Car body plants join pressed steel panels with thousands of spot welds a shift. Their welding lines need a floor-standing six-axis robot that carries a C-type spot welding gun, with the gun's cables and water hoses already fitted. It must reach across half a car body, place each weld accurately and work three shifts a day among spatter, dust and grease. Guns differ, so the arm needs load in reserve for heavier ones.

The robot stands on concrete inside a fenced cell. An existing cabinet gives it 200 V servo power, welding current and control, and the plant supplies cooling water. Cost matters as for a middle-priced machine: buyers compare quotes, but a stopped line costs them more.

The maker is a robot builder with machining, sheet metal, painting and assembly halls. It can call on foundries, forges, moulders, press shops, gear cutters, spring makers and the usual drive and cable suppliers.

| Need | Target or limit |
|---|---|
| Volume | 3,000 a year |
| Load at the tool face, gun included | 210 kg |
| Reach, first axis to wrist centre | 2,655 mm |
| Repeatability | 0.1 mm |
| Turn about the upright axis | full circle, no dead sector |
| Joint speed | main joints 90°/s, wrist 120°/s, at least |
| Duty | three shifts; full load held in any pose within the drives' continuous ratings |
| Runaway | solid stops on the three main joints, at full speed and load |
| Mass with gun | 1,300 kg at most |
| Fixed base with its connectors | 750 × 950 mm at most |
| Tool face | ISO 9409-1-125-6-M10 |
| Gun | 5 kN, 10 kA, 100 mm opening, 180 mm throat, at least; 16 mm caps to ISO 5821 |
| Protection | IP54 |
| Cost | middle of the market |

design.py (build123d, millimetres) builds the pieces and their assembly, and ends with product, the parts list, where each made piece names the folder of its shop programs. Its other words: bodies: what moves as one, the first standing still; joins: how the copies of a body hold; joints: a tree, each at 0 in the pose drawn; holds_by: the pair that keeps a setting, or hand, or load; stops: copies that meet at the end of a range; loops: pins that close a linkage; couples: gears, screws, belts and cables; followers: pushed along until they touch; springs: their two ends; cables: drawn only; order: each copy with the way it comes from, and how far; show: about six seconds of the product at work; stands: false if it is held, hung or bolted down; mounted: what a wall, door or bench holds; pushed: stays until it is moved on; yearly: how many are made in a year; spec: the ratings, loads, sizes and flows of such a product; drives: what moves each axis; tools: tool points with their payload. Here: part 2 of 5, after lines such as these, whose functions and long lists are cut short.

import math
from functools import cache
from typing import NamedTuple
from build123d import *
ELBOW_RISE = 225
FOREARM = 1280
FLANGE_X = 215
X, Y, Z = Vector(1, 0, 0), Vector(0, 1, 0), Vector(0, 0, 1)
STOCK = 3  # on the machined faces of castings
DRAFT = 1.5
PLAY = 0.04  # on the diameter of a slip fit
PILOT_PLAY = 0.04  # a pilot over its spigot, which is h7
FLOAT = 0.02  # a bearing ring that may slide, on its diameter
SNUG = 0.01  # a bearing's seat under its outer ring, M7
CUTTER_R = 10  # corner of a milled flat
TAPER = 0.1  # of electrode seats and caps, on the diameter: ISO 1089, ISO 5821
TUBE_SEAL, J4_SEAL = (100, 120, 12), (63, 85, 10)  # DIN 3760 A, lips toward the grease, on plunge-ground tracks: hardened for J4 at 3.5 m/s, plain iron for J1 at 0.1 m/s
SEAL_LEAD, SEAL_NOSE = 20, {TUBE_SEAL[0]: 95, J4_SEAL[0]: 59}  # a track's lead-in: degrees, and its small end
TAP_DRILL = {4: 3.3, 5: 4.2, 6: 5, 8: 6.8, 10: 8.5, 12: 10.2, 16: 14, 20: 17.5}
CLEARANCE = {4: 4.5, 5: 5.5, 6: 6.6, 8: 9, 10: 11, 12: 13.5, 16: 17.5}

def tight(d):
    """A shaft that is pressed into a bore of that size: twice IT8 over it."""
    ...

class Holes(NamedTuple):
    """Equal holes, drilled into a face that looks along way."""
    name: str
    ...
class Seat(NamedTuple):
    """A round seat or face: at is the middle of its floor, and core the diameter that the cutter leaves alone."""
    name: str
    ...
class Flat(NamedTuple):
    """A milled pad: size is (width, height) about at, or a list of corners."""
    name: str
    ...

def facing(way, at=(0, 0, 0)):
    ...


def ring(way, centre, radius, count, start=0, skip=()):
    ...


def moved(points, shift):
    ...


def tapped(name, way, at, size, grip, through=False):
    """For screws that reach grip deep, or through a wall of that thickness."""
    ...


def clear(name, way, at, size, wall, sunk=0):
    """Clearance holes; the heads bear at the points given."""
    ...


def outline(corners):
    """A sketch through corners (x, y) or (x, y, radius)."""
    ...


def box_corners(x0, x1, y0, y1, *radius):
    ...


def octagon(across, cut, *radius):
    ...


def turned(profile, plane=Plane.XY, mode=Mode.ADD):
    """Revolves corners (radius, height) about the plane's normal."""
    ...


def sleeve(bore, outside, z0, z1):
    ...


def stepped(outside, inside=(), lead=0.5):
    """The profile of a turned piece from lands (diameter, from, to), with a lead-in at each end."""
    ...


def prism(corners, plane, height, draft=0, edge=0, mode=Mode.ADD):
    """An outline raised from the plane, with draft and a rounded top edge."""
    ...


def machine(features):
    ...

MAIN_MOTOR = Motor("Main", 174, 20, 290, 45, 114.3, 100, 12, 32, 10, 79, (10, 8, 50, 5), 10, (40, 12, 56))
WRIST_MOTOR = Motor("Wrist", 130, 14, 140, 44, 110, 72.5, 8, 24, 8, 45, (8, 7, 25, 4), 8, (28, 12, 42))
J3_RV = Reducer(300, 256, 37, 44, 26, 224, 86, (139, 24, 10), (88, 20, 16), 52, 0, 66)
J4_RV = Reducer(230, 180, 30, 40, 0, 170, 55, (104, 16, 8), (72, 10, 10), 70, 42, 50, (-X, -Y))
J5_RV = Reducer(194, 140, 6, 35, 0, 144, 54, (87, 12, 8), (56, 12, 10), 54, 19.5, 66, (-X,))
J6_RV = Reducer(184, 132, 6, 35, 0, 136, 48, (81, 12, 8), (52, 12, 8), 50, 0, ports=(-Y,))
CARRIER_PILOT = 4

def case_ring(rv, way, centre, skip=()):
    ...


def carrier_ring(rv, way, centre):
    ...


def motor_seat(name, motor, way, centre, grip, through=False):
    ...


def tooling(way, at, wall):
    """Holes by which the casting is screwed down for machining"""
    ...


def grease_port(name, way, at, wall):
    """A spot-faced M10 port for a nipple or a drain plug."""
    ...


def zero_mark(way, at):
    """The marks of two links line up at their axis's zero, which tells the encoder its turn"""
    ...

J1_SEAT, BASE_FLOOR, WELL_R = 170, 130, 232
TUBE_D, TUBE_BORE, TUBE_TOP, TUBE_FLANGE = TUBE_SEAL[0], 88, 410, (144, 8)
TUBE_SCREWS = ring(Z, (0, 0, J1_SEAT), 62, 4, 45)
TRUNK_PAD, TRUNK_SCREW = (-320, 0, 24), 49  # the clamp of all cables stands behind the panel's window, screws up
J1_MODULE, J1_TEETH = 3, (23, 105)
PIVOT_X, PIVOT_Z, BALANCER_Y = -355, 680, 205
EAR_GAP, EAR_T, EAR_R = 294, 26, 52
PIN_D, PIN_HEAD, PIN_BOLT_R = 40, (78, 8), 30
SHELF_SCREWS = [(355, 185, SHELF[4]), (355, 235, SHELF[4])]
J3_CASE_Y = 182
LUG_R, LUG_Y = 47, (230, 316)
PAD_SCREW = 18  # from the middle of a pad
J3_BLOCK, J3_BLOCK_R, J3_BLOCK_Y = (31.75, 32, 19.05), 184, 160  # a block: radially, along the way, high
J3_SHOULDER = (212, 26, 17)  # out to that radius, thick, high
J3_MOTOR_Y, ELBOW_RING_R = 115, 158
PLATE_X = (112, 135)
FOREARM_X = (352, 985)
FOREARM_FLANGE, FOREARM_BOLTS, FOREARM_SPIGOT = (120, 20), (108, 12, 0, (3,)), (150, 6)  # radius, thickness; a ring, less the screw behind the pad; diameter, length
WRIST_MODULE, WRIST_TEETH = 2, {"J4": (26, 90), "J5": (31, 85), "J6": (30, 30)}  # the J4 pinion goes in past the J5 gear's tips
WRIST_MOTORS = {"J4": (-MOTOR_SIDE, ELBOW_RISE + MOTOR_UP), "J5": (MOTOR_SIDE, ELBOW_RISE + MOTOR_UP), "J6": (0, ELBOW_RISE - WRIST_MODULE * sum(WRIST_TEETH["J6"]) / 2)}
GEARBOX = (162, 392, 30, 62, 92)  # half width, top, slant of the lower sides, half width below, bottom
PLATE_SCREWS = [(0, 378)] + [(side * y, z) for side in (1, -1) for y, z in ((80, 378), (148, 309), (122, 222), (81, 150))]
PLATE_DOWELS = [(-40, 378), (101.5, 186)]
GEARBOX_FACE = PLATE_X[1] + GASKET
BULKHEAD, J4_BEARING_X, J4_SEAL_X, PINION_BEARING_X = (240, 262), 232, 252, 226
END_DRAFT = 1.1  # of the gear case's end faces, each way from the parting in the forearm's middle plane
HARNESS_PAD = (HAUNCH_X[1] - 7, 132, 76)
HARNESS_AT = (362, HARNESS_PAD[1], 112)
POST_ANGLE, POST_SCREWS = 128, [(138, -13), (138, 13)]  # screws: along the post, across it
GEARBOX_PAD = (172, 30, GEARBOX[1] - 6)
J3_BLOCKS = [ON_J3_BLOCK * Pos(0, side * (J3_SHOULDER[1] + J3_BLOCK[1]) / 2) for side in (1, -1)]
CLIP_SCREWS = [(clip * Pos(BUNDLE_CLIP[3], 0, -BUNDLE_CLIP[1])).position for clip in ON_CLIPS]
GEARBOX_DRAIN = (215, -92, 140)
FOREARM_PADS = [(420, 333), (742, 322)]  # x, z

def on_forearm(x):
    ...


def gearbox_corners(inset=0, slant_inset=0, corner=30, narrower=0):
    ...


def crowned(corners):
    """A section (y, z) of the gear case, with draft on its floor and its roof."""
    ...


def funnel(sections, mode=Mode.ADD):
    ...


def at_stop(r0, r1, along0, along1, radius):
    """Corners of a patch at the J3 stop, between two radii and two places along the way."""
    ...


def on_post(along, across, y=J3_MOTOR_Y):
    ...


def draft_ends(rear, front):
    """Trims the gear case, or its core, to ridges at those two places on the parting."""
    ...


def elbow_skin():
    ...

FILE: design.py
@cache
def elbow_room():
    """Gear room and nose, with a print at each end"""
    axis, (y, z) = facing(X, on_forearm(0)), WRIST_MOTORS["J4"]
    with BuildPart() as room:
        funnel([(x, crowned(corners)) for x, corners in ((PLATE_X[1] - 45, gearbox_corners(27, 23)), (GEARBOX_FACE, gearbox_corners(27, 23)), (BULKHEAD[0], gearbox_corners(35, 25, 30, 14)))])
        for way in (Y, -Y):  # the bearings' bosses run out to the side walls, so that the core leaves its box
            prism(box_corners(J4_BEARING_X - STOCK, BULKHEAD[1], -56, 56, 5), facing(way, on_forearm(0)), 140, -END_DRAFT, mode=Mode.SUBTRACT)
        prism(box_corners(PINION_BEARING_X - STOCK + 1, BULKHEAD[1], -38, 31, 5), facing(-Y, (0, y + 31, z)), 90, -END_DRAFT, mode=Mode.SUBTRACT)
        turned([(0, 200), (35, 200), (35, BULKHEAD[1] + STOCK), (86, BULKHEAD[1] + STOCK + 1.5, 12), (86, FOREARM_X[0] - 26, 8), (72, FOREARM_X[0] - 14), (72, FOREARM_X[0] + 75), (0, FOREARM_X[0] + 75)], axis)
        draft_ends(PLATE_X[1] - 44, FOREARM_X[0] + 70)
    return room.part


@cache
def elbow_casting():
    with BuildPart() as casting:
        add(elbow_skin())
        add(elbow_room(), mode=Mode.SUBTRACT)
    return casting.part


J3_GREASE = [(0, J3_MOTOR_Y, -108)]
KEEPER_SCREWS, KEEPER_WASHER = ring(-X, on_forearm(J4_BEARING_X), 45.5, 3, 60), (5.3, 15, 1)  # their washers keep the J4 shaft's bearing in its seat
GEARBOX_GREASE = [Vector(GEARBOX_PAD) + (20, y, 0) for y in (30, -30)]  # inlet, vent
ELBOW_CUTS = [
    Seat("J3 case face", Y, (0, J3_CASE_Y, 0), 2 * ELBOW_RING_R + 4, STOCK + 1, 244),
    Seat("J3 case pilot", Y, (0, J3_CASE_Y - J3_RV.spigot - 1, 0), J3_RV.spigot_d + PILOT_PLAY, J3_RV.spigot + 1, 244, fit=True),
    tapped("J3 case screws", Y, case_ring(J3_RV, Y, (0, J3_CASE_Y, 0)), 10, 16),
    Flat("J3 motor pad", -Y, (0, J3_MOTOR_Y, 0), (180, 180)),
    *motor_seat("J3", MAIN_MOTOR, -Y, (0, J3_MOTOR_Y, 0), 15),
    grease_port("J3 grease port", -Y, J3_GREASE, 30),
    Seat("post pad", -Y, on_post(150, 0), 90, STOCK + 1),
    tapped("post screws", -Y, [on_post(*p) for p in POST_SCREWS], 8, 14),
    Flat("motor plate face", -X, (GEARBOX_FACE, 0, 0), [(y, -z, r) for y, z, r in gearbox_corners(-6, -1)], 2 * STOCK + 2),
    Holes("dowel holes", -X, [(GEARBOX_FACE, y, z) for y, z in PLATE_DOWELS], 8, 11, reamed=True),
    tapped("motor plate screws", -X, [(GEARBOX_FACE, y, z) for y, z in PLATE_SCREWS], 8, 11),
    Seat("bearing boss", -X, on_forearm(J4_BEARING_X), 108, STOCK + 2, 56),
    Seat("J4 shaft bearing seat", -X, on_forearm(J4_BEARING_X + 13), 80 - SNUG, 13, 56, fit=True, solid=True),
    tapped("bearing keeper screws", -X, KEEPER_SCREWS, 5, 11),
    Seat("pinion bearing boss", -X, (PINION_BEARING_X, *WRIST_MOTORS["J4"]), 64, STOCK + 1, solid=True),
    Seat("pinion bearing seat", -X, (PINION_BEARING_X + 7, *WRIST_MOTORS["J4"]), 47 - SNUG, 7, fit=True, solid=True),
    Seat("room for the pinion's screw", -X, (PINION_BEARING_X + 19, *WRIST_MOTORS["J4"]), 42, 12, solid=True),
    Seat("forearm face", X, on_forearm(FOREARM_X[0]), 2 * FOREARM_FLANGE[0] + 6, 2 * STOCK, 138),
    Seat("forearm pilot", X, on_forearm(FOREARM_X[0] - 8), FOREARM_SPIGOT[0], 8, 138, fit=True),
    Seat("seal boss", X, on_forearm(BULKHEAD[1]), J4_SEAL[1] + 16, STOCK + 1, 56),
    Seat("J4 shaft seal seat", X, on_forearm(J4_SEAL_X), J4_SEAL[1], BULKHEAD[1] - J4_SEAL_X, 56, fit=True, solid=True),
    tapped("forearm screws", X, ring(X, on_forearm(FOREARM_X[0]), *FOREARM_BOLTS), 12, 20),
    Flat("harness bracket pad", X, HARNESS_PAD, box_corners(-26, 36, -44, 64, CUTTER_R), STOCK + 3),
    tapped("harness bracket screws", X, ring(X, HARNESS_PAD, PAD_SCREW, 2, 90), 8, 13, True),
    *[Flat("stop block seat", Y, (0, J3_BLOCK_Y, 0), at_stop(ELBOW_RING_R, J3_SHOULDER[0] + 12, side * J3_SHOULDER[1] / 2, side * 62, CUTTER_R), J3_SHOULDER[2] + 1) for side in (1, -1)],
    tapped("stop block screws", Y, [block.position for block in J3_BLOCKS], 8, 18, True),
    tapped("bundle clip screws", Y, CLIP_SCREWS, 6, 8)._replace(sink=(20, 12)),
    grease_port("gear case drain", -Y, [GEARBOX_DRAIN], 40),
    Flat("equipment pad", Z, GEARBOX_PAD, (96, 180), 12),
    tapped("equipment threads", Z, moved([(-8, y, 0) for y in (-60, 20, 68)], Vector(GEARBOX_PAD)), 10, 8),
    grease_port("gear case grease port", Z, GEARBOX_GREASE, 30),
]
ELBOW_JIG = [tooling(-Y, ring(Y, (0, J3_MOTOR_Y - STOCK, 0), J3_RV.case_bolts[0], 8, 45)[:4], 76)]
ELBOW_MARKS = [zero_mark(-X, (1.5 - ELBOW_RING_R, J3_CASE_Y - 8, 0))]


def make_elbow_housing():
    with BuildPart() as housing:
        add(elbow_casting())
        machine(ELBOW_JIG + ELBOW_CUTS + ELBOW_MARKS)
    return housing.part


@cache
def motor_plate_casting():
    with BuildPart() as casting:
        prism([(-y, z, r) for y, z, r in gearbox_corners()], Plane((PLATE_X[1] + STOCK, 0, 0), -Y, -X), PLATE_X[1] - PLATE_X[0] + 2 * STOCK, DRAFT)
        for y, z in WRIST_MOTORS.values():
            turned([(0, 100), (37.5, 100), (35.5, 150), (0, 150)], facing(X, (0, y, z)), Mode.SUBTRACT)
    return casting.part


MOTOR_PLATE_CUTS = [
    *[Flat("face", way, (x, 0, (GEARBOX[1] + GEARBOX[4]) / 2), (2 * GEARBOX[0] + 6, GEARBOX[1] - GEARBOX[4] + 6)) for way, x in ((X, PLATE_X[1]), (-X, PLATE_X[0]))],
    Seat("core shaft bearing seat", X, on_forearm(PLATE_X[1] - 9), 32 - SNUG, 9, fit=True, solid=True),
    Seat("room for the inner ring", X, on_forearm(PLATE_X[1] - 11), 26, 2, solid=True),
    *[cut for name, (y, z) in WRIST_MOTORS.items() for cut in motor_seat(name, WRIST_MOTOR, -X, (PLATE_X[0], y, z), 11)],
    Holes("dowel holes", -X, [(PLATE_X[0], y, z) for y, z in PLATE_DOWELS], 8.03, PLATE_X[1] - PLATE_X[0] + 1, reamed=True),
    clear("plate screws", -X, [(PLATE_X[0] + 9, y, z) for y, z in PLATE_SCREWS], 8, 14, 9),
]


def make_motor_plate():
    with BuildPart() as plate:
        add(motor_plate_casting())
        machine(MOTOR_PLATE_CUTS)
    return plate.part


FOREARM_SKIN = [(86, 730), (91, 736, 4), (91, 762, 4), (78, 770, 6), (76, 900, 90), (112, 950, 12), (115, 960)]  # radius, x
FOREARM_WALL = 11
FOREARM_FLATS, FOREARM_FLAT_W = [(440, 95), (715, 88.5)], 52  # a raised flat along each side: x and y of its ends


@cache
def forearm_skin():
    (x0, x1), (radius, thick) = FOREARM_X, FOREARM_FLANGE
    rear = x0 - FOREARM_SPIGOT[1] - STOCK
    with BuildPart() as skin:
        turned([(0, rear), (radius, rear), (radius, x0 + thick + STOCK), (94.5, x0 + thick + STOCK + 1), *FOREARM_SKIN, (115, x1 + STOCK), (0, x1 + STOCK)], facing(X, on_forearm(0)))
        for x, z in FOREARM_PADS:
            prism(box_corners(x - 22, x + 22, -42, 42, 12), Plane.XY.offset(z - 36), 36 + STOCK, 5)
        for way in (Z, -Z):
            prism([(x, side * y, 12) for side in (1, -1) for x, y in FOREARM_FLATS[::side]], facing(way, on_forearm(0)), FOREARM_FLAT_W / 2, DRAFT, 3)
    return skin.part


@cache
def forearm_room():
    x0, x1 = FOREARM_X
    w = FOREARM_WALL
    return turned([(0, x0 - 90), (64, x0 - 90), (64, x0 + 14), (94 - w, x0 + 50, 30), (86 - w, 730, 40), (78 - w, 765, 40), (76 - w, 902, 60), (87, 946), (87, x1 + 90), (0, x1 + 90)],
                  facing(X, on_forearm(0)), Mode.PRIVATE)


@cache
def forearm_casting():
    with BuildPart() as casting:
        add(forearm_skin())
        add(forearm_room(), mode=Mode.SUBTRACT)
    return casting.part


FOREARM_CUTS = [
    Seat("J4 case face", X, on_forearm(FOREARM_X[1]), 236, STOCK + 2, 168),
    Seat("J4 case pilot", X, on_forearm(FOREARM_X[1] - J4_RV.spigot - 1), J4_RV.spigot_d + PILOT_PLAY, J4_RV.spigot + 1, 168, fit=True),
    tapped("J4 case screws", X, case_ring(J4_RV, X, on_forearm(FOREARM_X[1])), 8, 20),
    Seat("spigot end", -X, on_forearm(FOREARM_X[0] - FOREARM_SPIGOT[1]), 250, STOCK + 2, 122),
    Seat("flange face and spigot", -X, on_forearm(FOREARM_X[0]), 250, FOREARM_SPIGOT[1], FOREARM_SPIGOT[0] - PILOT_PLAY, solid=True),
    clear("flange screws", -X, ring(X, on_forearm(FOREARM_X[0]), *FOREARM_BOLTS), 12, FOREARM_FLANGE[1]),
    *[cut for x, z in FOREARM_PADS for cut in (Flat("equipment pad", Z, (x, 0, z), (50, 90)), tapped("equipment threads", Z, ring(Z, (x, 0, z), 22, 2, 90), 8, 14))],
]
FOREARM_FLANGE_FACE = Seat("screw face", X, on_forearm(FOREARM_X[0] + FOREARM_FLANGE[1]), 2 * FOREARM_FLANGE[0] + 4, 8, 191)
FOREARM_MARKS = [zero_mark(Z, (FOREARM_X[1] - 8, 0, ELBOW_RISE + FOREARM_SKIN[-1][0]))]


def make_forearm():
    with BuildPart() as forearm:
        add(forearm_casting())
        machine([FOREARM_FLANGE_FACE, *FOREARM_CUTS, *FOREARM_MARKS])
    return forearm.part


# ---------------------------------------------------------------- wrist body and tilting housing (origin on the wrist centre)
J4_CASE_X = FOREARM_X[1] - FOREARM
J4_OUT_X = J4_CASE_X + J4_RV.out
WRIST_FLANGE_R, WRIST_FLANGE_X = 107, -222
BODY_R, BODY_LEFT, BODY_ROOM_R = 80, 62, 67
J5_CASE_Y, J5_FLANGE = -57, 15
J5_OUT_Y = J5_CASE_Y - J5_RV.out
NECK_ROOT = [(-88, 54, 34, 8), (-76, 54, 38, 10), (-60, 52, 52, 16)]  # the neck flares into drum and flange, inside the sweep of the tilting housing
NECK = [(WRIST_FLANGE_X - 2, 56, 52, 40), (-190, 50, 44, 30), (-150, 45, 34, 18), *NECK_ROOT]  # x, half width, half height, corner
NECK_MOUTH = (72, -195)  # diameter, floor
BIG_MITRE_BACK, SMALL_MITRE_BACK = 72, 37  # from the apex to the large mitre's back, and to the back of the small one's setting ring
TRANSFER_TEETH, IDLER_TEETH = 22, 42  # 8.4 m/s at the top speed of J6
LAYSHAFT_X = WRIST_MODULE * (TRANSFER_TEETH + IDLER_TEETH)
IDLER_X, STUD_SPIGOT = LAYSHAFT_X / 2, (12, 3)
J6_CASE_X, BARREL_R, BARREL_REAR = 150, 92, 84
SIDE_Y, POCKET_Y = (-107, -154), -133
SIDE_R = (90, 85)
GUARD_Y, GUARD_SCREWS = 88, [(124, 0), (140, 0)]
GUIDE_SCREWS = [(WRIST_FLANGE_X, 90, z) for z in (-38, 38)]
NECK_PAD, NECK_SCREW = (-168, 0, 38), 13
J5_GREASE, J6_GREASE = (0, BODY_LEFT - 1, 20), (-45, 0)  # inlets in the body and the side cover: the outlets are in the reducers' rims
# Each mitre lies between two ground rings: the one behind it sets its mounting distance, 0.5 either way, and the one in front fills the room up to the circlip
SETTING_RING, BIG_SETTING_RING, BIG_SHIM = (15, 19, 1), (35, 38.5, 5), (35, 45, 1)  # bore, outside, width
GEAR_SPACER = (15, 20, 3.5)
J5_BEARING = BIG_MITRE_BACK + BIG_SETTING_RING[2]  # from the wrist centre to the bearing that locates the J5 shaft
CROSS_SEAT_Y = -115
BORE_CLIP, IDLER_CLIP = (33.7, 1.2, 1.3), (44.5, 1.75, 1.85)  # DIN 472 for a 32 and a 42 bore: groove, thickness, groove's width


def side_corners(inset=0):
    a, b = SIDE_R[0] - inset, SIDE_R[1] - inset
    return [(-a, -a - 5, a - 1), (LAYSHAFT_X + b, -b + 2, b - 3), (LAYSHAFT_X + b, b - 2, b - 3), (-a, a + 5, a - 1)]


COVER_SCREWS = [(-80, 0), (LAYSHAFT_X + 77, 0)] + [(x, side * z) for side in (1, -1) for x, z in ((-35, 72), (64, 78), (LAYSHAFT_X + 33, 69))]


@cache
def wrist_body_skin():
    rear = J4_OUT_X - CARRIER_PILOT - STOCK
    flange = J5_RV.outside / 2
    with BuildPart() as skin:
        funnel([(x, [(w + 1, 0), (w, h, r), (-w, h, r), (-w - 1, 0), (-w, -h, r), (w, -h, r)]) for x, w, h, r in NECK])
        turned([(0, rear), (WRIST_FLANGE_R, rear), (WRIST_FLANGE_R, WRIST_FLANGE_X + STOCK), (0, WRIST_FLANGE_X + STOCK)], facing(X))
        turned([(0, J5_CASE_Y - STOCK), (flange, J5_CASE_Y - STOCK), (flange, J5_CASE_Y + J5_FLANGE, 3), (BODY_R, J5_CASE_Y + J5_FLANGE + 0.5), (BODY_R, BODY_LEFT - 1, 22), (0, BODY_LEFT + 1)], facing(Y))
    return skin.part


@cache
def wrist_body_room():
    with BuildPart() as room:
        turned([(0, -130), (BODY_ROOM_R, -130), (BODY_ROOM_R, BODY_LEFT - 11, 12), (0, BODY_LEFT - 10)], facing(Y))
        turned([(0, J4_OUT_X - 80), (NECK_MOUTH[0] / 2, J4_OUT_X - 80), (NECK_MOUTH[0] / 2, NECK_MOUTH[1], 2), (19, NECK_MOUTH[1]),
                (19, -BIG_MITRE_BACK - 1), (28, -BIG_MITRE_BACK - 1, 2), (28, 0), (0, 0)], facing(X))
    return room.part


@cache
def wrist_body_casting():
    with BuildPart() as casting:
        add(wrist_body_skin())
        add(wrist_body_room(), mode=Mode.SUBTRACT)
    return casting.part


WRIST_BODY_CUTS = [
    Seat("flange back", -X, (J4_OUT_X - CARRIER_PILOT, 0, 0), 2 * WRIST_FLANGE_R + 4, STOCK + 3),
    Seat("J4 carrier seat", -X, (J4_OUT_X, 0, 0), J4_RV.carrier_d + PILOT_PLAY, CARRIER_PILOT, 66, fit=True),
    Holes("neck relief", -X, [(NECK_MOUTH[1], 0, 0)], 48, -NECK_MOUTH[1] - J5_BEARING - 13),
    Holes("J5 shaft bearing seat", -X, [(NECK_MOUTH[1], 0, 0)], 47 - SNUG, -NECK_MOUTH[1] - J5_BEARING, reamed=True),
    Holes("way for the setting ring", -X, [(NECK_MOUTH[1], 0, 0)], 42, 2 - NECK_MOUTH[1] - BIG_MITRE_BACK),
    clear("J4 carrier screws", -X, carrier_ring(J4_RV, X, (J4_OUT_X, 0, 0)), 10, WRIST_FLANGE_X - J4_OUT_X),
    tapped("guide bracket screws", -X, moved(GUIDE_SCREWS, X * -22), 6, 22, True),
    Seat("J5 case face", -Y, (0, J5_CASE_Y, 0), J5_RV.outside + 4, STOCK + 3, 124),
    Seat("J5 case pilot", -Y, (0, J5_CASE_Y + J5_RV.spigot + 1, 0), J5_RV.spigot_d + PILOT_PLAY, J5_RV.spigot + 1, 124, fit=True, solid=True),
    tapped("J5 case screws", -Y, case_ring(J5_RV, -Y, (0, J5_CASE_Y, 0)), 8, J5_FLANGE, True),
    grease_port("J5 grease port", Y, [J5_GREASE], 16),
    Flat("neck pad", Z, NECK_PAD, (48, 48), 10),
    tapped("neck plate screws", Z, ring(Z, NECK_PAD, NECK_SCREW, 2, 90), 5, 9),
]
WRIST_FLANGE_FACE = Seat("screw face", X, (WRIST_FLANGE_X, 0, 0), 2 * WRIST_FLANGE_R + 4, 8, 126)
WRIST_BODY_MARKS = [zero_mark(Z, (J4_OUT_X + 6, 0, WRIST_FLANGE_R)), zero_mark(Z, (0, J5_CASE_Y + 6, J5_RV.outside / 2))]


def make_wrist_body():
    with BuildPart() as body:
        add(wrist_body_casting())
        machine([WRIST_FLANGE_FACE, *WRIST_BODY_CUTS, *WRIST_BODY_MARKS])
    return body.part


@cache
def tilting_casting():
    with BuildPart() as casting:
        turned([(0, BARREL_REAR), (54, BARREL_REAR + 1.5, 10), (BARREL_R, 116, 10), (BARREL_R, J6_CASE_X + STOCK), (0, J6_CASE_X + STOCK)], facing(X))
        prism(box_corners(88, J6_CASE_X - 1, -70, 70, 14), facing(-Y, (0, -30, 0)), 87)
        flange, step = J5_RV.outside / 2 + 2.5, J5_CASE_Y + J5_FLANGE + CARRIER_PILOT + 3
        turned([(0, -125), (flange, -125), (flange, step), (flange - 4.5, step), (flange - 4.5, 120), (0, 120)], facing(Y), Mode.SUBTRACT)
        prism(side_corners(), facing(-Y, (0, SIDE_Y[0], 0)), SIDE_Y[0] - SIDE_Y[1] + STOCK, DRAFT)
        prism(box_corners(-70, LAYSHAFT_X + 70, -70, 70, 69), facing(Y, (0, SIDE_Y[1] - STOCK, 0)), POCKET_Y - SIDE_Y[1], DRAFT, mode=Mode.SUBTRACT)
    return casting.part

TILTING_CUTS = [
    Flat("cover face", -Y, (0, SIDE_Y[1], 0), side_corners(-2)),
    Flat("gear pocket floor", -Y, (0, POCKET_Y, 0), box_corners(-68, LAYSHAFT_X + 68, -68, 68, 67)),
    *[Seat("cross shaft bearing seat", -Y, (x, CROSS_SEAT_Y, 0), 32 - SNUG, CROSS_SEAT_Y - POCKET_Y, fit=True, solid=True, clip=(BORE_CLIP[0], 9, BORE_CLIP[2])) for x in (0, LAYSHAFT_X)],
    Holes("way for the cross shaft", -Y, [(0, CROSS_SEAT_Y, 0)], 25, 12),
    Holes("layshaft bore", -Y, [(LAYSHAFT_X, CROSS_SEAT_Y, 0)], 28 + FLOAT, -CROSS_SEAT_Y - 32, reamed=True),
    Holes("grease way", -Y, [(LAYSHAFT_X - 9, POCKET_Y, 25)], 10, -POCKET_Y - 20),
    Holes("stud pilot", -Y, [(IDLER_X, POCKET_Y + STUD_SPIGOT[1], 0)], TAP_DRILL[8], 15, 8, 11.5, STUD_SPIGOT),
    clear("J5 carrier screws", -Y, carrier_ring(J5_RV, -Y, (0, POCKET_Y + 11, 0)), 10, 16, 11),
    tapped("cover screws", -Y, [(x, SIDE_Y[1], z) for x, z in COVER_SCREWS], 5, 9),
    Seat("J5 carrier seat", Y, (0, J5_OUT_Y, 0), J5_RV.carrier_d + PILOT_PLAY, CARRIER_PILOT, fit=True),
    Flat("guard pad", Y, (131, GUARD_Y, 0), (50, 76), 8),
    tapped("guard screws", Y, [(x, GUARD_Y, z) for x, z in GUARD_SCREWS], 6, 9),
    Seat("J6 case face", X, (J6_CASE_X, 0, 0), 2 * BARREL_R + 3, STOCK + 1),
    Seat("J6 case pilot", X, (J6_CASE_X - J6_RV.spigot - 1, 0, 0), J6_RV.spigot_d + PILOT_PLAY, J6_RV.spigot + 1, 90, fit=True, solid=True),
    Seat("boss over the layshaft's bearing", X, (J6_CASE_X - 1, 0, 0), 96, 1, solid=True),
    tapped("J6 case screws", X, case_ring(J6_RV, X, (J6_CASE_X, 0, 0)), 8, 15),
    Seat("mitre gear room", X, (LAYSHAFT_X - 18, 0, 0), 2 * SMALL_MITRE_BACK, J6_CASE_X - LAYSHAFT_X + 17, solid=True),
    Seat("room for the teeth", X, (LAYSHAFT_X - 27.5, 0, 0), 66, 9.5, solid=True),
]
TILTING_MARKS = [zero_mark(Z, (0, SIDE_Y[0] - 8, SIDE_R[0] + 1)), zero_mark(Z, (J6_CASE_X - 8, 0, BARREL_R))]


def make_tilting_housing():
    with BuildPart() as housing:
        add(tilting_casting())
        machine(TILTING_CUTS + TILTING_MARKS)
    return housing.part


# ISO 9409-1-125-6-M10
TOOL_D, TOOL_PILOT, TOOL_BOLT_R = 160, (80, 9), 62.5
J6_OUT_X = J6_CASE_X + J6_RV.out


# ---------------------------------------------------------------- turned pieces
class Turned(NamedTuple):
    """Lands (diameter, from, to) outside and inside, circlip grooves (diameter, from, width), keyways (shaft, key, middle), holes, tapers (land, small end),
    the lead-in of a lip seal (land, small end), a straight knurl (diameter, from, to), and circlip grooves in the bore."""
    outside: list
    inside: list = ()
    grooves: list = ()
    keyways: list = ()
    holes: list = ()
    tapers: list = ()
    seal_lead: tuple = ()
    knurl: tuple = ()
    bore_grooves: list = ()


def key_shape(shaft, key, middle, mode=Mode.ADD):
    width, height, length, depth = key
    with BuildSketch(Plane((shaft / 2 - depth, 0, middle), Z, X)) as slot:
        SlotOverall(length, width)
    extrude(slot.sketch, height, mode=mode)


def seal_cone(shaft):
    """The length of the cone that opens a seal's lip."""
    return (shaft - SEAL_NOSE[shaft]) / 2 / math.tan(math.radians(SEAL_LEAD))


def make_turned(piece):
    with BuildPart() as part:
        turned(stepped(piece.outside, piece.inside))
        for d, z, width in piece.grooves:
            turned(sleeve(d, d + 8, z, z + width), mode=Mode.SUBTRACT)
        for d, z, width in piece.bore_grooves:
            turned(sleeve(0, d, z, z + width), mode=Mode.SUBTRACT)
        for (d, z0, z1), end in piece.tapers:
            root = z0 + z1 - end
            turned([(d / 2, root), ((d - TAPER * (z1 - z0)) / 2, end), (d, end), (d, root)], mode=Mode.SUBTRACT)
        if piece.seal_lead:
            (d, z0, z1), end = piece.seal_lead
            root = end + math.copysign(seal_cone(d), z0 + z1 - 2 * end)
            turned([(d / 2, root), (SEAL_NOSE[d] / 2, end), (d, end), (d, root)], mode=Mode.SUBTRACT)
        for keyway in piece.keyways:
            key_shape(*keyway, Mode.SUBTRACT)
        machine(piece.holes)
    return part.part


def tool_ring(z, count=6, start=0):
    return ring(Z, (0, 0, z), TOOL_BOLT_R, count, start)


KEY_10, KEY_8, KEY_5 = (10, 8, 25, 5), WRIST_MOTOR.key, (5, 5, 20, 3)  # DIN 6885; the thin J4 tube, and its reducer's socket, take an 8 x 7
CIRCLIPS = {15: (14.3, 1, 1.1), 20: (19, 1.2, 1.3), 35: (33, 1.5, 1.6), 55: (52, 2, 2.15)}  # DIN 471: groove, thickness, groove's width


def groove(shaft, face, side):
    """For a circlip that lies on that side of a face."""
    d, _, width = CIRCLIPS[shaft]
    return (d, face if side > 0 else face - width, width)


def serration(seat, shoulder, gap=1):
    """The straight knurl at the root of a spigot."""
    return (seat, shoulder - SERRATION - gap, shoulder - gap)


# The three nested wrist shafts, along the forearm's x. One bearing locates each, and its others let it slide
SEAL_TUBE, OUTER_TUBE, MIDDLE_TUBE, CORE_BAR = (63.5, 41.275), (60.325, 41.275), (38.1, 19.05), 17.462
J4_JOINT, J5_JOINT, SPLICE = 790, 730, 30  # each shaft is two lengths, pressed together, to fit the lathe
J6_JOINT = J5_JOINT - SPLICE - 7  # here a sealed bearing is shut in by both lengths of J5 and of J6
# A spigot's plain end centres the two lengths, at any angle; its serrated root then forms its own splines in the socket.
# The fits alone carry about 400, 280 and 90 N m, against peaks of 78, 61 and 20 on J4, J5 and J6
SERRATION = 10
J4_GEAR_X, J5_GEAR_X, J6_GEAR_X = (202, J4_BEARING_X), (165, 192), (137.5, 159.5)
J4_END = J5_GEAR_X[1] + BIG_SETTING_RING[2]
BIG_MITRE_FRONT, SMALL_MITRE_FRONT = 42, 15  # from the apex to the circlips
BIG_MITRE_KEY, SMALL_MITRE_KEY = 59, 26
NOSE_BEARING = SMALL_MITRE_BACK + 7
J4_SOCKET = (-38, -8)
J4_TRACK = (J4_SEAL[0], J4_BEARING_X + 13, 270)
J4_REAR = Turned([(55, J4_END, J4_TRACK[1]), J4_TRACK, (SEAL_TUBE[0], J4_TRACK[2], J4_JOINT)],
                 [(47 + FLOAT, J4_END, J4_END + 8.5), (OUTER_TUBE[1], J4_END + 8.5, J4_JOINT - SPLICE - 1), (51, J4_JOINT - SPLICE - 1, J4_JOINT)],
                 [groove(55, J4_GEAR_X[0], -1)], [(55, KEY_8, J4_BEARING_X - 12.5)], seal_lead=(J4_TRACK, J4_TRACK[1]))
J4_FRONT = Turned([(tight(51), J4_JOINT - SPLICE, J4_JOINT), (OUTER_TUBE[0], J4_JOINT, FOREARM_X[1] + J4_SOCKET[0] - 1), (55 - PLAY, FOREARM_X[1] + J4_SOCKET[0] - 1, FOREARM_X[1] + J4_SOCKET[1])],
                  [(OUTER_TUBE[1], J4_JOINT - SPLICE, FOREARM_X[1] + J4_SOCKET[1])], keyways=[(55, KEY_8, FOREARM_X[1] + sum(J4_SOCKET) / 2)], knurl=serration(tight(51), J4_JOINT))
J5_REAR = Turned([(35, J5_GEAR_X[0] - 4, J4_END + 7), (MIDDLE_TUBE[0], J4_END + 7, J5_JOINT)],
                 [(MIDDLE_TUBE[1], J5_GEAR_X[0] - 4, J6_JOINT - 2), (24, J6_JOINT - 2, J6_JOINT), (28, J6_JOINT, J5_JOINT)], [groove(35, J5_GEAR_X[0], -1)], [(35, KEY_10, sum(J5_GEAR_X) / 2)])
J5_FRONT = Turned([(tight(28), J5_JOINT - SPLICE, J5_JOINT), (MIDDLE_TUBE[0], J5_JOINT, FOREARM - J5_BEARING - 10), (35, FOREARM - J5_BEARING - 10, FOREARM - SMALL_MITRE_BACK)],
                  [(23, J5_JOINT - SPLICE, J5_JOINT - SPLICE + 2), (MIDDLE_TUBE[1], J5_JOINT - SPLICE + 2, FOREARM - NOSE_BEARING - 1), (28 + FLOAT, FOREARM - NOSE_BEARING - 1, FOREARM - SMALL_MITRE_BACK)],
                  [groove(35, FOREARM - BIG_MITRE_FRONT, 1)], [(35, KEY_10, FOREARM - BIG_MITRE_KEY)], knurl=serration(tight(28), J5_JOINT))
J6_REAR = Turned([(15 - FLOAT, PLATE_X[1] - 9, J6_GEAR_X[1]), (CORE_BAR, J6_GEAR_X[1], J6_JOINT)], grooves=[groove(15, J6_GEAR_X[0], -1)],
                 keyways=[(15, KEY_5, sum(J6_GEAR_X) / 2)], holes=[Holes("socket", Z, [(0, 0, J6_JOINT)], 12, SPLICE + 3, reamed=True)])
J6_FRONT = Turned([(12.03, J6_JOINT - SPLICE, J6_JOINT), (15, J6_JOINT, J6_JOINT + 7), (CORE_BAR, J6_JOINT + 7, FOREARM - NOSE_BEARING), (15, FOREARM - NOSE_BEARING, FOREARM - 12)],
                  grooves=[groove(15, FOREARM - SMALL_MITRE_FRONT, 1)], keyways=[(15, KEY_5, FOREARM - SMALL_MITRE_KEY)], knurl=serration(12.03, J6_JOINT, gap=4))
SLEEVE_END = -J5_BEARING - 10.1  # the sleeve leads the J5 mitre's thrust from its bearing to the J4 carrier
THRUST_SLEEVE = Turned([(47.625, J4_OUT_X, SLEEVE_END - 8), (46.8, SLEEVE_END - 8, SLEEVE_END)], [(41.275, J4_OUT_X, SLEEVE_END)])
TRANSFER_Y, IDLER_Y = (9 + GEAR_SPACER[2] - CROSS_SEAT_Y, 149.5), (137, 149)  # the gears' hubs, the idler's bearing
CROSS_SHAFT = Turned([(15, 12, NOSE_BEARING), (CORE_BAR, NOSE_BEARING, -CROSS_SEAT_Y), (15, -CROSS_SEAT_Y, TRANSFER_Y[1] + 3)],
                     grooves=[groove(15, SMALL_MITRE_FRONT, -1), groove(15, TRANSFER_Y[1], 1)], keyways=[(15, KEY_5, SMALL_MITRE_KEY), (15, KEY_5, sum(TRANSFER_Y) / 2)])
STUD_SCREW_Y, STUD_END = 141, IDLER_Y[1] + 3
IDLER_STUD = Turned([(STUD_SPIGOT[0] - PLAY, 0.5 - POCKET_Y - STUD_SPIGOT[1], -POCKET_Y), (26, -POCKET_Y, IDLER_Y[0]), (20, IDLER_Y[0], STUD_END)],
                    grooves=[groove(20, IDLER_Y[1], 1)], holes=[clear("stud screw", Z, [(0, 0, STUD_SCREW_Y)], 8, 21)._replace(sink=(14, STUD_END - STUD_SCREW_Y))])

CORD, SQUEEZED, CORD_GROOVE = 2.5, 2, 3.4  # O-rings: free, in their grooves, the grooves' width
TUBE_FOOT, TUBE_SEAL_Z = J1_SEAT - 18, J1_SEAT - 13
TUBE_STEM = (TUBE_D, J1_SEAT + TUBE_FLANGE[1], TUBE_TOP)
CABLE_TUBE = Turned([(TUBE_D - PLAY, TUBE_FOOT, J1_SEAT), (TUBE_FLANGE[0], J1_SEAT, J1_SEAT + TUBE_FLANGE[1]), TUBE_STEM],
                    [(TUBE_BORE, TUBE_FOOT, TUBE_TOP)], [(TUBE_D - 2 * SQUEEZED, TUBE_SEAL_Z, CORD_GROOVE)], holes=[clear("flange screws", -Z, TUBE_SCREWS, 6, TUBE_FLANGE[1])],
                    seal_lead=(TUBE_STEM, TUBE_TOP))
TOOL_FLANGE = Turned([(TOOL_D, J6_OUT_X - CARRIER_PILOT, FLANGE_X)],
                     [(J6_RV.carrier_d + PILOT_PLAY, J6_OUT_X - CARRIER_PILOT, J6_OUT_X), (60, J6_OUT_X, FLANGE_X - TOOL_PILOT[1]), (TOOL_PILOT[0], FLANGE_X - TOOL_PILOT[1], FLANGE_X)],
                     holes=[clear("carrier screws", Z, carrier_ring(J6_RV, Z, (0, 0, FLANGE_X - 9)), 8, 8, 9), tapped("tool screws", Z, tool_ring(FLANGE_X), 10, FLANGE_X - J6_OUT_X, True),
                            Holes("dowel holes", Z, tool_ring(FLANGE_X, 2, 90), 10, 12, reamed=True), zero_mark(Y, (0, TOOL_D / 2, J6_OUT_X + 2))])
DISC_SHEET, GUN_X = 12.7, 312  # the gun's mounting disc, and its front face
ADAPTER_X = (225, GUN_X - DISC_SHEET)
INSULATOR = Turned([(TOOL_PILOT[0] - 0.1, FLANGE_X - 6, FLANGE_X), (TOOL_D, FLANGE_X, ADAPTER_X[0]), (TOOL_PILOT[0] - 0.1, ADAPTER_X[0], ADAPTER_X[0] + 4)], [(60, FLANGE_X - 6, ADAPTER_X[0] + 4)],
                   holes=[clear("tool screws", Z, tool_ring(ADAPTER_X[0]), 10, 10), Holes("dowel holes", Z, tool_ring(ADAPTER_X[0], 2, 90), 10.2, 11)])


def make_cable_tube():
    return make_turned(CABLE_TUBE)


def make_j4_rear_shaft():
    return make_turned(J4_REAR)


def make_j4_front_shaft():
    return make_turned(J4_FRONT)


def make_j5_rear_shaft():
    return make_turned(J5_REAR)


def make_j5_front_shaft():
    return make_turned(J5_FRONT)


def make_j6_rear_shaft():
    return make_turned(J6_REAR)


def make_j6_front_shaft():
    return make_turned(J6_FRONT)


def make_idler_stud():
    return make_turned(IDLER_STUD)


def make_thrust_sleeve():
    return make_turned(THRUST_SLEEVE)


def make_cross_shaft():
    return make_turned(CROSS_SHAFT)


def make_tool_flange():
    return make_turned(TOOL_FLANGE)


def make_flange_insulator():
    return make_turned(INSULATOR)


# ---------------------------------------------------------------- spur gears
PRESSURE, BACKLASH = 20, 0.12


class Gear(NamedTuple):
    module: float
    teeth: int
    rim: tuple  # from, to
    blank: Turned
    key: tuple = ()


def gear(module, teeth, rim, bore, ends, hubs, key=(), holes=(), nose=()):
    """A wheel whose hubs, of those diameters, reach from the rim to the two ends; the lands of a nose go on from there."""
    lands = [(hubs[0], ends[0], rim[0]), (module * (teeth + 2), *rim), (hubs[1], rim[1], ends[1]), *nose]
    return Gear(module, teeth, rim, Turned([land for land in lands if land[2] > land[1]], [(bore, ends[0], lands[-1][2])], holes=holes), key)


def half_tooth(module, teeth, radius):
    """Half the angle of an involute tooth at that radius, in radians."""
    pitch, alpha = module * teeth / 2, math.radians(PRESSURE)
    here = math.acos(min(pitch * math.cos(alpha) / radius, 1))
    return (math.pi * module / 2 - BACKLASH / 2) / (2 * pitch) + math.tan(alpha) - alpha - math.tan(here) + here


def keyway_top(bore, key):
    return bore / 2 + key[1] - key[3] + 0.3


def hub_keyway(bore, key, z0, z1):
    prism(box_corners(0, keyway_top(bore, key), -key[0] / 2, key[0] / 2), Plane.XY.offset(z0), z1 - z0, mode=Mode.SUBTRACT)


def make_gear(wheel):
    pitch = wheel.module * wheel.teeth / 2
    root, past = pitch - 1.25 * wheel.module, pitch + 1.1 * wheel.module
    foot = max(root + 0.3, pitch * math.cos(math.radians(PRESSURE)))

    def flank(tooth, side, radius):
        angle = 2 * math.pi * tooth / wheel.teeth + side * half_tooth(wheel.module, wheel.teeth, radius)
        return (radius * math.cos(angle), radius * math.sin(angle))

    with BuildPart() as part:
        add(make_turned(wheel.blank))
        with BuildSketch(mode=Mode.PRIVATE) as gap:
            with BuildLine():
                ThreePointArc([flank(0, 1, r) for r in (foot, pitch, past)])
                ThreePointArc([flank(1, -1, r) for r in (foot, pitch, past)])
                Polyline(flank(0, 1, foot), flank(0, 1, root), flank(1, -1, root), flank(1, -1, foot))
                Line(flank(0, 1, past), flank(1, -1, past))
            make_face()
        space = extrude(gap.sketch, wheel.rim[1] - wheel.rim[0], dir=Z, mode=Mode.PRIVATE)
        with Locations((0, 0, wheel.rim[0])), PolarLocations(0, wheel.teeth):
            add(space, mode=Mode.SUBTRACT)
        if wheel.key:
            bore, z0, z1 = wheel.blank.inside[0]
            hub_keyway(bore, wheel.key, z0, z1)
    return part.part


CENTRE_GEAR_Z, CENTRE_BORE, CENTRE_BOLT_R = (326, 350), 128, 75
CENTRE_SCREWS = ring(Z, (0, 0, CENTRE_GEAR_Z[1]), CENTRE_BOLT_R, 6)
CENTRE_GEAR = gear(J1_MODULE, J1_TEETH[1], CENTRE_GEAR_Z, CENTRE_BORE, CENTRE_GEAR_Z, (0, 0), holes=[clear("sleeve screws", Z, CENTRE_SCREWS, 8, 24)])
J1_PINION = gear(J1_MODULE, J1_TEETH[0], (53, 81), MAIN_MOTOR.shaft, (MAIN_MOTOR.shoulder, 81), (52, 0), MAIN_MOTOR.key)
PINION_NOSE = (35 - FLOAT, PINION_BEARING_X - 0.5 - PLATE_X[0], PINION_BEARING_X + 7 - PLATE_X[0])  # the J4 pinion's nose runs in a bearing of its own, which its hub keeps in the seat
PINIONS = {name: gear(WRIST_MODULE, WRIST_TEETH[name][0], (rim - 18, rim), WRIST_MOTOR.shaft, (WRIST_MOTOR.shoulder, end), (40, 38.5), WRIST_MOTOR.key, nose=nose)
           for name, rim, end, nose in (("J4", 107, PINION_NOSE[1], [PINION_NOSE]), ("J5", 79, 79, []), ("J6", 46, 46, []))}
J4_GEAR = gear(WRIST_MODULE, WRIST_TEETH["J4"][1], (202, 218), 55, J4_GEAR_X, (0, 68), KEY_8)
J5_GEAR = gear(WRIST_MODULE, WRIST_TEETH["J5"][1], (172, 190), 35, J5_GEAR_X, (52, 52), KEY_10)
J6_GEAR = gear(WRIST_MODULE, WRIST_TEETH["J6"][1], J6_GEAR_X, 15, J6_GEAR_X, (0, 0), KEY_5)
TRANSFER_GEAR = gear(WRIST_MODULE, TRANSFER_TEETH, (2 - POCKET_Y, TRANSFER_Y[1]), 15, TRANSFER_Y, (26, 0), KEY_5)
IDLER_HUB = (56, TRANSFER_Y[1], IDLER_Y[1] + 4)  # the idler's bearing lies between a shoulder and a circlip
IDLER_GEAR = Gear(WRIST_MODULE, IDLER_TEETH, TRANSFER_GEAR.rim,
                  Turned([(WRIST_MODULE * (IDLER_TEETH + 2), *TRANSFER_GEAR.rim), IDLER_HUB], [(37, TRANSFER_GEAR.rim[0], IDLER_Y[0]), (42 - SNUG, IDLER_Y[0], IDLER_HUB[2])],
                         bore_grooves=[(IDLER_CLIP[0], IDLER_Y[1], IDLER_CLIP[2])]))


def make_centre_gear():
    return make_gear(CENTRE_GEAR)


def make_j1_pinion():
    return make_gear(J1_PINION)


def make_j4_pinion():
    return make_gear(PINIONS["J4"])


def make_j5_pinion():
    return make_gear(PINIONS["J5"])


def make_j6_pinion():
    return make_gear(PINIONS["J6"])


def make_j4_gear():
    return make_gear(J4_GEAR)


def make_j5_gear():
    return make_gear(J5_GEAR)


def make_j6_gear():
    return make_gear(J6_GEAR)


def make_transfer_gear():
    return make_gear(TRANSFER_GEAR)


def make_idler_gear():
    return make_gear(IDLER_GEAR)


# ---------------------------------------------------------------- balancer (origin on its pivot, x toward the crank)
SHELL_R, SHELL_WALL, SHELL_X = 131, 11, (-90, 375)
BLOCK_X, BLOCK, BLOCK_CORNER, BLOCK_BOLT = 322, 270, 32, 101
TRUNNION = EAR_GAP / 2 - 3
COVER_T, COVER_NOSE, COVER_PILOT = 22, 405, 246
SPRING_SEAT = 382
BUSH_D, BUSH_FLANGE, BUSH_LENGTH, BUSH_LIP = 60, (72, 5), 100, (40.5, 4)  # the lip keeps the wiper in: bore, width
LINER, WIPER_W = (40.05, 50, 30), 6  # the guide has a self-lubricating liner at each end, and a wiper in front
ROD_D, ROD_LENGTH, ROD_THREAD, EYE = 40, 446, (24, 46), (70, 40)  # eye: across, wide
CUP = (70, 18, 16)  # the disc's depth, floor and rim
# Together 74 N/mm, from 11.8 kN with the arm upright to 27.8 kN at full reach
OUTER_SPRING, MIDDLE_SPRING, INNER_SPRING = (232, 22, 6.25, 590), (176, 17, 8.5, 590), (130, 12, 12.75, 600)  # outside, wire, active coils, free length
SPRING_WIRE = "chrome-silicon 54SiCr6, hardened and tempered to 1700 MPa"  # the springs are shot-peened and preset
SPRING_GROOVE, SPRING_GROOVES = 6, [(235, 186), (178.5, 139.5), (132, 91)]  # each spring has a groove of its own at both ends: depth; outside, inside
ROD_NECK, ROD_NECK_D = 51, 43  # it stops on the guide bush, and holds the springs while the crank pin is out
SHELL_PLUG = (250, 1 - SHELL_R, 0)
PORT_D, PORT_COVER_D = 80, 120
PORT_SCREWS = ring(-X, (SHELL_X[0], 0, 0), 51, 4, 45)


def block_bolts(x):
    return [(x, sy * BLOCK_BOLT, sz * BLOCK_BOLT) for sy in (1, -1) for sz in (1, -1)]


@cache
def shell_skin():
    rear, front = SHELL_X
    with BuildPart() as skin:
        turned([(0, rear - STOCK), (62, rear - STOCK), (64, rear + 1), (SHELL_R, rear + 3, 40), (SHELL_R, BLOCK_X + 10), (0, BLOCK_X + 10)], facing(X))
        with BuildPart() as block:
            for way in (Y, -Y):
                prism(box_corners(BLOCK_X - 2, front + STOCK + 3, -BLOCK / 2 - 1, BLOCK / 2 + 1, 3), facing(way), BLOCK / 2, 1.1)
            prism(octagon(BLOCK + 6, BLOCK_CORNER + 6), facing(X, (BLOCK_X - 10, 0, 0)), 80, mode=Mode.INTERSECT)
        for way in (Y, -Y):
            turned([(0, 100), (42, 100), (38, TRUNNION + STOCK), (0, TRUNNION + STOCK)], facing(way))
    return skin.part


@cache
def shell_room():
    (rear, front), r = SHELL_X, SHELL_R - SHELL_WALL
    return turned([(0, rear - 80), (PORT_D / 2, rear - 80), (PORT_D / 2, rear + 14), (r, rear + 14, 26), (r, front + 100), (0, front + 100)], facing(X), Mode.PRIVATE)


@cache
def shell_casting():
    with BuildPart() as casting:
        add(shell_skin())
        add(shell_room(), mode=Mode.SUBTRACT)
    return casting.part


SHELL_CUTS = [
    Flat("cover face", X, (SHELL_X[1], 0, 0), (BLOCK + 6, BLOCK + 6), STOCK + 4),
    Seat("cover pilot", X, (SHELL_X[1] - 7, 0, 0), COVER_PILOT, 7, 232, fit=True),
    tapped("cover screws", X, block_bolts(SHELL_X[1]), 16, 26),
    Seat("port face", -X, (SHELL_X[0], 0, 0), 130, STOCK + 3, 72),
    tapped("port cover screws", -X, PORT_SCREWS, 6, 14, True),
    *[cut for way in (Y, -Y) for cut in (Seat("trunnion boss", way, way * TRUNNION, 84, STOCK + 1), Seat("bush seat", way, way * 114, 44, TRUNNION - 114, fit=True, solid=True))],
    Holes("equipment thread", Z, [(BLOCK_X + 28, 0, BLOCK / 2 + 1)], TAP_DRILL[6], 10, 6, 7),
    grease_port("breather", -Y, [SHELL_PLUG], SHELL_WALL),
]


def make_balancer_shell():
    with BuildPart() as shell:
        add(shell_casting())
        machine(SHELL_CUTS)
    return shell.part


@cache
def front_cover_casting():
    back, floor = SHELL_X[1] - 6 - STOCK, SPRING_SEAT - SPRING_GROOVE - 2 * STOCK
    with BuildPart() as casting:
        prism(octagon(BLOCK, BLOCK_CORNER, 10), facing(X, (SHELL_X[1] - STOCK, 0, 0)), COVER_T + STOCK, DRAFT, 4)
        turned([(BUSH_D / 2 - STOCK, floor), (110, floor), (111, back), (COVER_PILOT / 2 + STOCK, back), (COVER_PILOT / 2 + 4, SHELL_X[1]),
                (110, SHELL_X[1] + COVER_T - 1), (40, COVER_NOSE + STOCK), (BUSH_D / 2 - STOCK, COVER_NOSE + STOCK)], facing(X))
        turned([(0, back), (111, back), (110, floor), (BUSH_D / 2 - STOCK, floor), (BUSH_D / 2 - STOCK, 420), (0, 420)], facing(X), Mode.SUBTRACT)
    return casting.part


FRONT_COVER_CUTS = [
    Seat("spigot end", -X, (SHELL_X[1] - 6, 0, 0), COVER_PILOT + 14, STOCK + 1, 216),
    Seat("joint face and spigot", -X, (SHELL_X[1], 0, 0), 346, 6, COVER_PILOT - 0.1, solid=True),
    Seat("spring recess", -X, (SPRING_SEAT - SPRING_GROOVE, 0, 0), SPRING_GROOVES[0][0], 10, 40),
    Seat("bush boss", X, (COVER_NOSE, 0, 0), 120, STOCK + 1, 36),
    Seat("bush seat", X, (SPRING_SEAT - SPRING_GROOVE - 1, 0, 0), BUSH_D, COVER_NOSE - SPRING_SEAT + SPRING_GROOVE + 1, fit=True),
    Seat("screw face", X, (SHELL_X[1] + 19, 0, 0), 346, STOCK + 1, 256),
    clear("cover screws", X, block_bolts(SHELL_X[1] + 19), 16, 19),
    *[Seat("spring groove", -X, (SPRING_SEAT, 0, 0), outside, SPRING_GROOVE, inside, groove=True) for outside, inside in SPRING_GROOVES],
]


def make_balancer_cover():
    with BuildPart() as cover:
        add(front_cover_casting())
        machine(FRONT_COVER_CUTS)
    return cover.part


DISC_R, CUP_R = 117, (31, 45)
DISC_FACE = SPRING_GROOVE - CUP[0]


@cache
def disc_casting():
    """The disc along z, with the face that bears on the rod's shoulder at 0."""
    deep, floor, rim = CUP
    with BuildPart() as casting:
        turned([(0, STOCK), (CUP_R[1] - 2, STOCK, 6), (CUP_R[1], DISC_FACE + STOCK), (DISC_R, DISC_FACE + STOCK), (DISC_R - 0.3, -deep - 5), (DISC_R - 16, -deep - rim, 6),
                (CUP_R[0] + 2, -deep - rim, 5), (CUP_R[0], -floor - STOCK, 5), (0, -floor - STOCK)])
    return casting.part


DISC_CUTS = [
    Seat("shoulder face", Z, (0, 0, 0), 2 * CUP_R[1] + 4, STOCK + 1),
    Seat("spring face", Z, (0, 0, DISC_FACE), 2 * DISC_R + 4, STOCK + 1, 2 * CUP_R[1] + 1),
    *[Seat("spring groove", Z, (0, 0, -CUP[0]), outside, SPRING_GROOVE, inside, groove=True) for outside, inside in SPRING_GROOVES],
    Holes("rod hole", Z, [(0, 0, 0)], 24.5, CUP[1] + STOCK + 1),
    Seat("nut face", -Z, (0, 0, -CUP[1]), 50, STOCK + 1),
]


def make_spring_disc():
    with BuildPart() as disc:
        add(disc_casting())
        machine(DISC_CUTS)
    return disc.part


ROD = Turned([(ROD_THREAD[0], -ROD_LENGTH - ROD_THREAD[1], -ROD_LENGTH), (ROD_D - 0.06, -ROD_LENGTH, -ROD_NECK)])
ROD_CUTS = [*[Flat("eye face", way, way * (EYE[1] / 2), (84, 84)) for way in (Y, -Y)], Seat("bush seat", Y, (0, -EYE[1] / 2 - 4, 0), 44, EYE[1] + 4, fit=True, solid=True)]


def rod_eye():
    """The eye and its neck, as forged."""
    with BuildPart() as eye:
        half = EYE[1] / 2 + 2
        turned([(0, -half), (EYE[0] / 2 - 2.5, -half, 2), (EYE[0] / 2, 0), (EYE[0] / 2 - 2.5, half, 2), (0, half)], facing(Y))
        turned(sleeve(0, ROD_NECK_D, -ROD_NECK, -20))
    return eye.part


def make_balancer_rod():
    with BuildPart() as rod:
        add(rod_eye())
        add(make_turned(ROD))
        machine(ROD_CUTS)
    return rod.part


WIPER_FACE = BUSH_FLANGE[1] - BUSH_LIP[1]
GUIDE_BUSH = Turned([(BUSH_D - 1, -BUSH_LENGTH, SPRING_SEAT - COVER_NOSE), (tight(BUSH_D), SPRING_SEAT - COVER_NOSE, 0), (BUSH_FLANGE[0], 0, BUSH_FLANGE[1])],
                    [(LINER[1], -BUSH_LENGTH, WIPER_FACE), (BUSH_LIP[0], WIPER_FACE, BUSH_FLANGE[1])])


def pin(length, bore):
    """Its middle has a thread for a puller or a grease nipple."""
    head = (0, 0, PIN_HEAD[1])
    return Turned([(PIN_D - PLAY, -length, 0), (PIN_HEAD[0], 0, PIN_HEAD[1])],
                  holes=[clear("keeper screws", Z, ring(Z, head, PIN_BOLT_R, 4, 45), 6, PIN_HEAD[1]), Holes("middle thread", Z, [head], TAP_DRILL[10], bore, 10, 14)])


def greased_pin(length, middle, plugged=0):
    """The nipple's hole is blind, or meets a plugged one of that depth, and a cross hole leads from it to a groove under the middle of the bush"""
    plain, (width, depth) = pin(length, PIN_HEAD[1] + min(middle, length - plugged) + GREASE_WAY), GREASE_GROOVE
    far = [plain.holes[-1]._replace(name="plug thread", way=-Z, at=[(0, 0, -length)], depth=plugged)] if plugged else []
    return plain._replace(grooves=[(PIN_D - 2 * depth, -middle - width / 2, width)], holes=[*plain.holes, *far, Holes("grease way", Y, [(0, PIN_D / 2, -middle)], GREASE_WAY, PIN_D + 1)])


GREASE_WAY, GREASE_GROOVE = 4, (5, 1)
CRANK_PIN_END = BALANCER_Y - EYE[1] / 2 - 2
PIVOT_PIN, CRANK_PIN = greased_pin(EAR_T + 24, EAR_T + 12), greased_pin(LUG_Y[1] - CRANK_PIN_END, LUG_Y[1] - BALANCER_Y, plugged=70)


def make_guide_bush():
    return make_turned(GUIDE_BUSH)


def make_pivot_pin():
    return make_turned(PIVOT_PIN)


def make_crank_pin():
    return make_turned(CRANK_PIN)


def make_sleeve(bore, outside, length):
    with BuildPart() as part:
        turned(sleeve(bore, outside, 0, length))
    return part.part


def make_outer_spring():
    return make_sleeve(OUTER_SPRING[0] - 2 * OUTER_SPRING[1], OUTER_SPRING[0], SPRING_LENGTH)


def make_middle_spring():
    return make_sleeve(MIDDLE_SPRING[0] - 2 * MIDDLE_SPRING[1], MIDDLE_SPRING[0], SPRING_LENGTH)


def make_inner_spring():
    return make_sleeve(INNER_SPRING[0] - 2 * INNER_SPRING[1], INNER_SPRING[0], SPRING_LENGTH)


# ---------------------------------------------------------------- sheet pieces and cable clamps
SLEEVE_D, GUIDE_D = 54, 60  # a sleeved bundle is 57 across: clamps squeeze it, guides let it slide
CLAMP = (92, 36, 46, 38)  # across, height of a half, along the cable, screws from the middle
TRUNK_D, TRUNK_CLAMP = 76, (116, 48, 58, TRUNK_SCREW)  # all cables and hoses together, in a rubber wrap below and above J1
COVER_SHEET, PANEL_SHEET, BRACKET_SHEET, GUN_SHEET = 3.04, 4.76, 7.94, 9.53
BEND_R, BEND_K = 12, 0.43
BEND_LENGTH = math.pi / 2 * (BEND_R + BEND_K * BRACKET_SHEET)
LEG_OUTSIDE = BEND_R + BRACKET_SHEET


def clamp_holes(size=CLAMP):
    return clear("clamp screws", Y, [(side * size[3], size[1], 0) for side in (1, -1)], 8, size[1])


def clamp_section(bore, size=CLAMP):
    half, height = size[0] / 2, size[1]
    with BuildSketch() as section:
        add(outline([(half, 0), (half, height, 3), (-half, height, 3), (-half, 0)]))
        Circle(bore / 2, mode=Mode.SUBTRACT)
    return section.sketch


def make_clamp_half(bore=SLEEVE_D, size=CLAMP):
    with BuildPart() as half:
        extrude(clamp_section(bore, size), size[2] / 2, both=True)
        machine([clamp_holes(size)])
    return half.part


def make_guide_half():
    return make_clamp_half(GUIDE_D)


def make_trunk_clamp_half():
    return make_clamp_half(TRUNK_D, TRUNK_CLAMP)


class Sheet(NamedTuple):
    """A blank with cut holes (x, y, d), windows, and tapped, reamed and countersunk holes. A bent one folds up by 90 degrees from x = 0."""
    thickness: float
    corners: list
    holes: list = ()
    windows: list = ()
    taps: list = ()
    bent: bool = False
    reams: list = ()
    sunk: list = ()  # x, y, d, the countersink's diameter


def make_sheet(piece):
    t = piece.thickness
    with BuildPart() as part:
        with BuildSketch():
            add(outline(piece.corners))
            for window in piece.windows:
                add(outline(window), mode=Mode.SUBTRACT)
            for x, y, d in (*piece.holes, *piece.taps, *piece.reams):
                with Locations((x, y)):
                    Circle(d / 2, mode=Mode.SUBTRACT)
        extrude(amount=t)
        for x, y, d, mouth in piece.sunk:
            with Locations((x, y, t)):
                CounterSinkHole(d / 2, mouth / 2, counter_sink_angle=90)
        if piece.bent:
            leg = split(part.part, Plane.YZ.offset(BEND_LENGTH), Keep.TOP, mode=Mode.PRIVATE)
            hinge = Axis((0, 0, t + BEND_R), -Y)
            split(bisect_by=Plane.YZ, keep=Keep.BOTTOM)
            revolve(Pos(-BEND_LENGTH, 0) * leg.faces().sort_by(Axis.X)[0], hinge, 90)
            add((Pos(-BEND_LENGTH, 0) * leg).rotate(hinge, 90))
    return part.part


def up_leg(height):
    """Where a height above a bracket's underside lies on its blank."""
    return height - BRACKET_SHEET - BEND_R + BEND_LENGTH


def clamp_taps(x, y, angle=0):
    return [(p.X, p.Y, 8) for p in ring(Z, (x, y, 0), CLAMP[3], 2, angle)]


def leg(corners):
    return [(up_leg(c[0]), *c[1:]) for c in corners]


def four_times(corner):
    """Points (x, y, ...) of one corner, repeated round the origin."""
    return [(x * cos - y * sin, x * sin + y * cos, *rest) for cos, sin in ((1, 0), (0, 1), (-1, 0), (0, -1)) for x, y, *rest in corner]


PAD_HOLES = [(side * PAD_SCREW, 0, CLEARANCE[10]) for side in (1, -1)]
TURRET_CLAMP = (452, 205)
LOWER_CLAMPS, UPPER_CLAMPS = [(-25, 100), (-128, 45)], [(-78, -20), (78, -20)]  # welding bundle, motor harness
POST_CLAMP = 245

STANDOFF_CLAMP, GUIDE_CLAMP = (207, -55), (172, -20)  # height, place along the bend
STANDOFF_TILT = 34
STANDOFF_FOOT, GUIDE_FOOT = 52, 118
HARNESS_FOOT = HARNESS_AT[2] + CLAMP[1] - BEND_R
TURRET_PLATE = Sheet(BRACKET_SHEET, [(338, 168, 8), (385, 168, 8), (400, 183, 8), (502, 183, 8), (502, 227, 8), (400, 227, 8), (385, 252, 8), (338, 252, 8)],
                     [(x, y, CLEARANCE[10]) for x, y, _ in SHELF_SCREWS], taps=clamp_taps(*TURRET_CLAMP))
LOWER_PLATE = Sheet(BRACKET_SHEET, [(-40, -18, 10), (36, -18, 10), (26, 122, 8), (-76, 122, 8), (-76, 67, 8), (-178, 67, 8), (-178, 22, 8), (-90, 22, 20)], PAD_HOLES,
                    taps=[tap for at in LOWER_CLAMPS for tap in clamp_taps(*at)])
UPPER_PLATE = Sheet(BRACKET_SHEET, [(-128, -42, 8), (128, -42, 8), (128, 2, 8), (48, 2, 8), (32, 18, 8), (-32, 18, 8), (-48, 2, 8), (-128, 2, 8)], PAD_HOLES,
                    taps=[tap for at in UPPER_CLAMPS for tap in clamp_taps(*at)])
POST = Sheet(BRACKET_SHEET, box_corners(-26, 26, 126, POST_CLAMP + 51, 8), [(-across, along, CLEARANCE[8]) for along, across in POST_SCREWS], taps=clamp_taps(0, POST_CLAMP, 90))
STANDOFF = Sheet(BRACKET_SHEET, [(-90, -22, 8), *leg([(30, -22, 8), (45, -150, 15), (110, -150, 20), (198, -112, 8), (256, -26, 8), (218, 2, 8), (110, 22, 40)]), (-90, 22, 8)],
                 [(-STANDOFF_FOOT + side * 22, 0, CLEARANCE[8]) for side in (1, -1)], [leg([(62, -25, 15), (72, -122, 15), (110, -120, 15), (152, -85, 15), (135, -25, 15)])],
                 clamp_taps(up_leg(STANDOFF_CLAMP[0]), STANDOFF_CLAMP[1], 90 - STANDOFF_TILT), True)
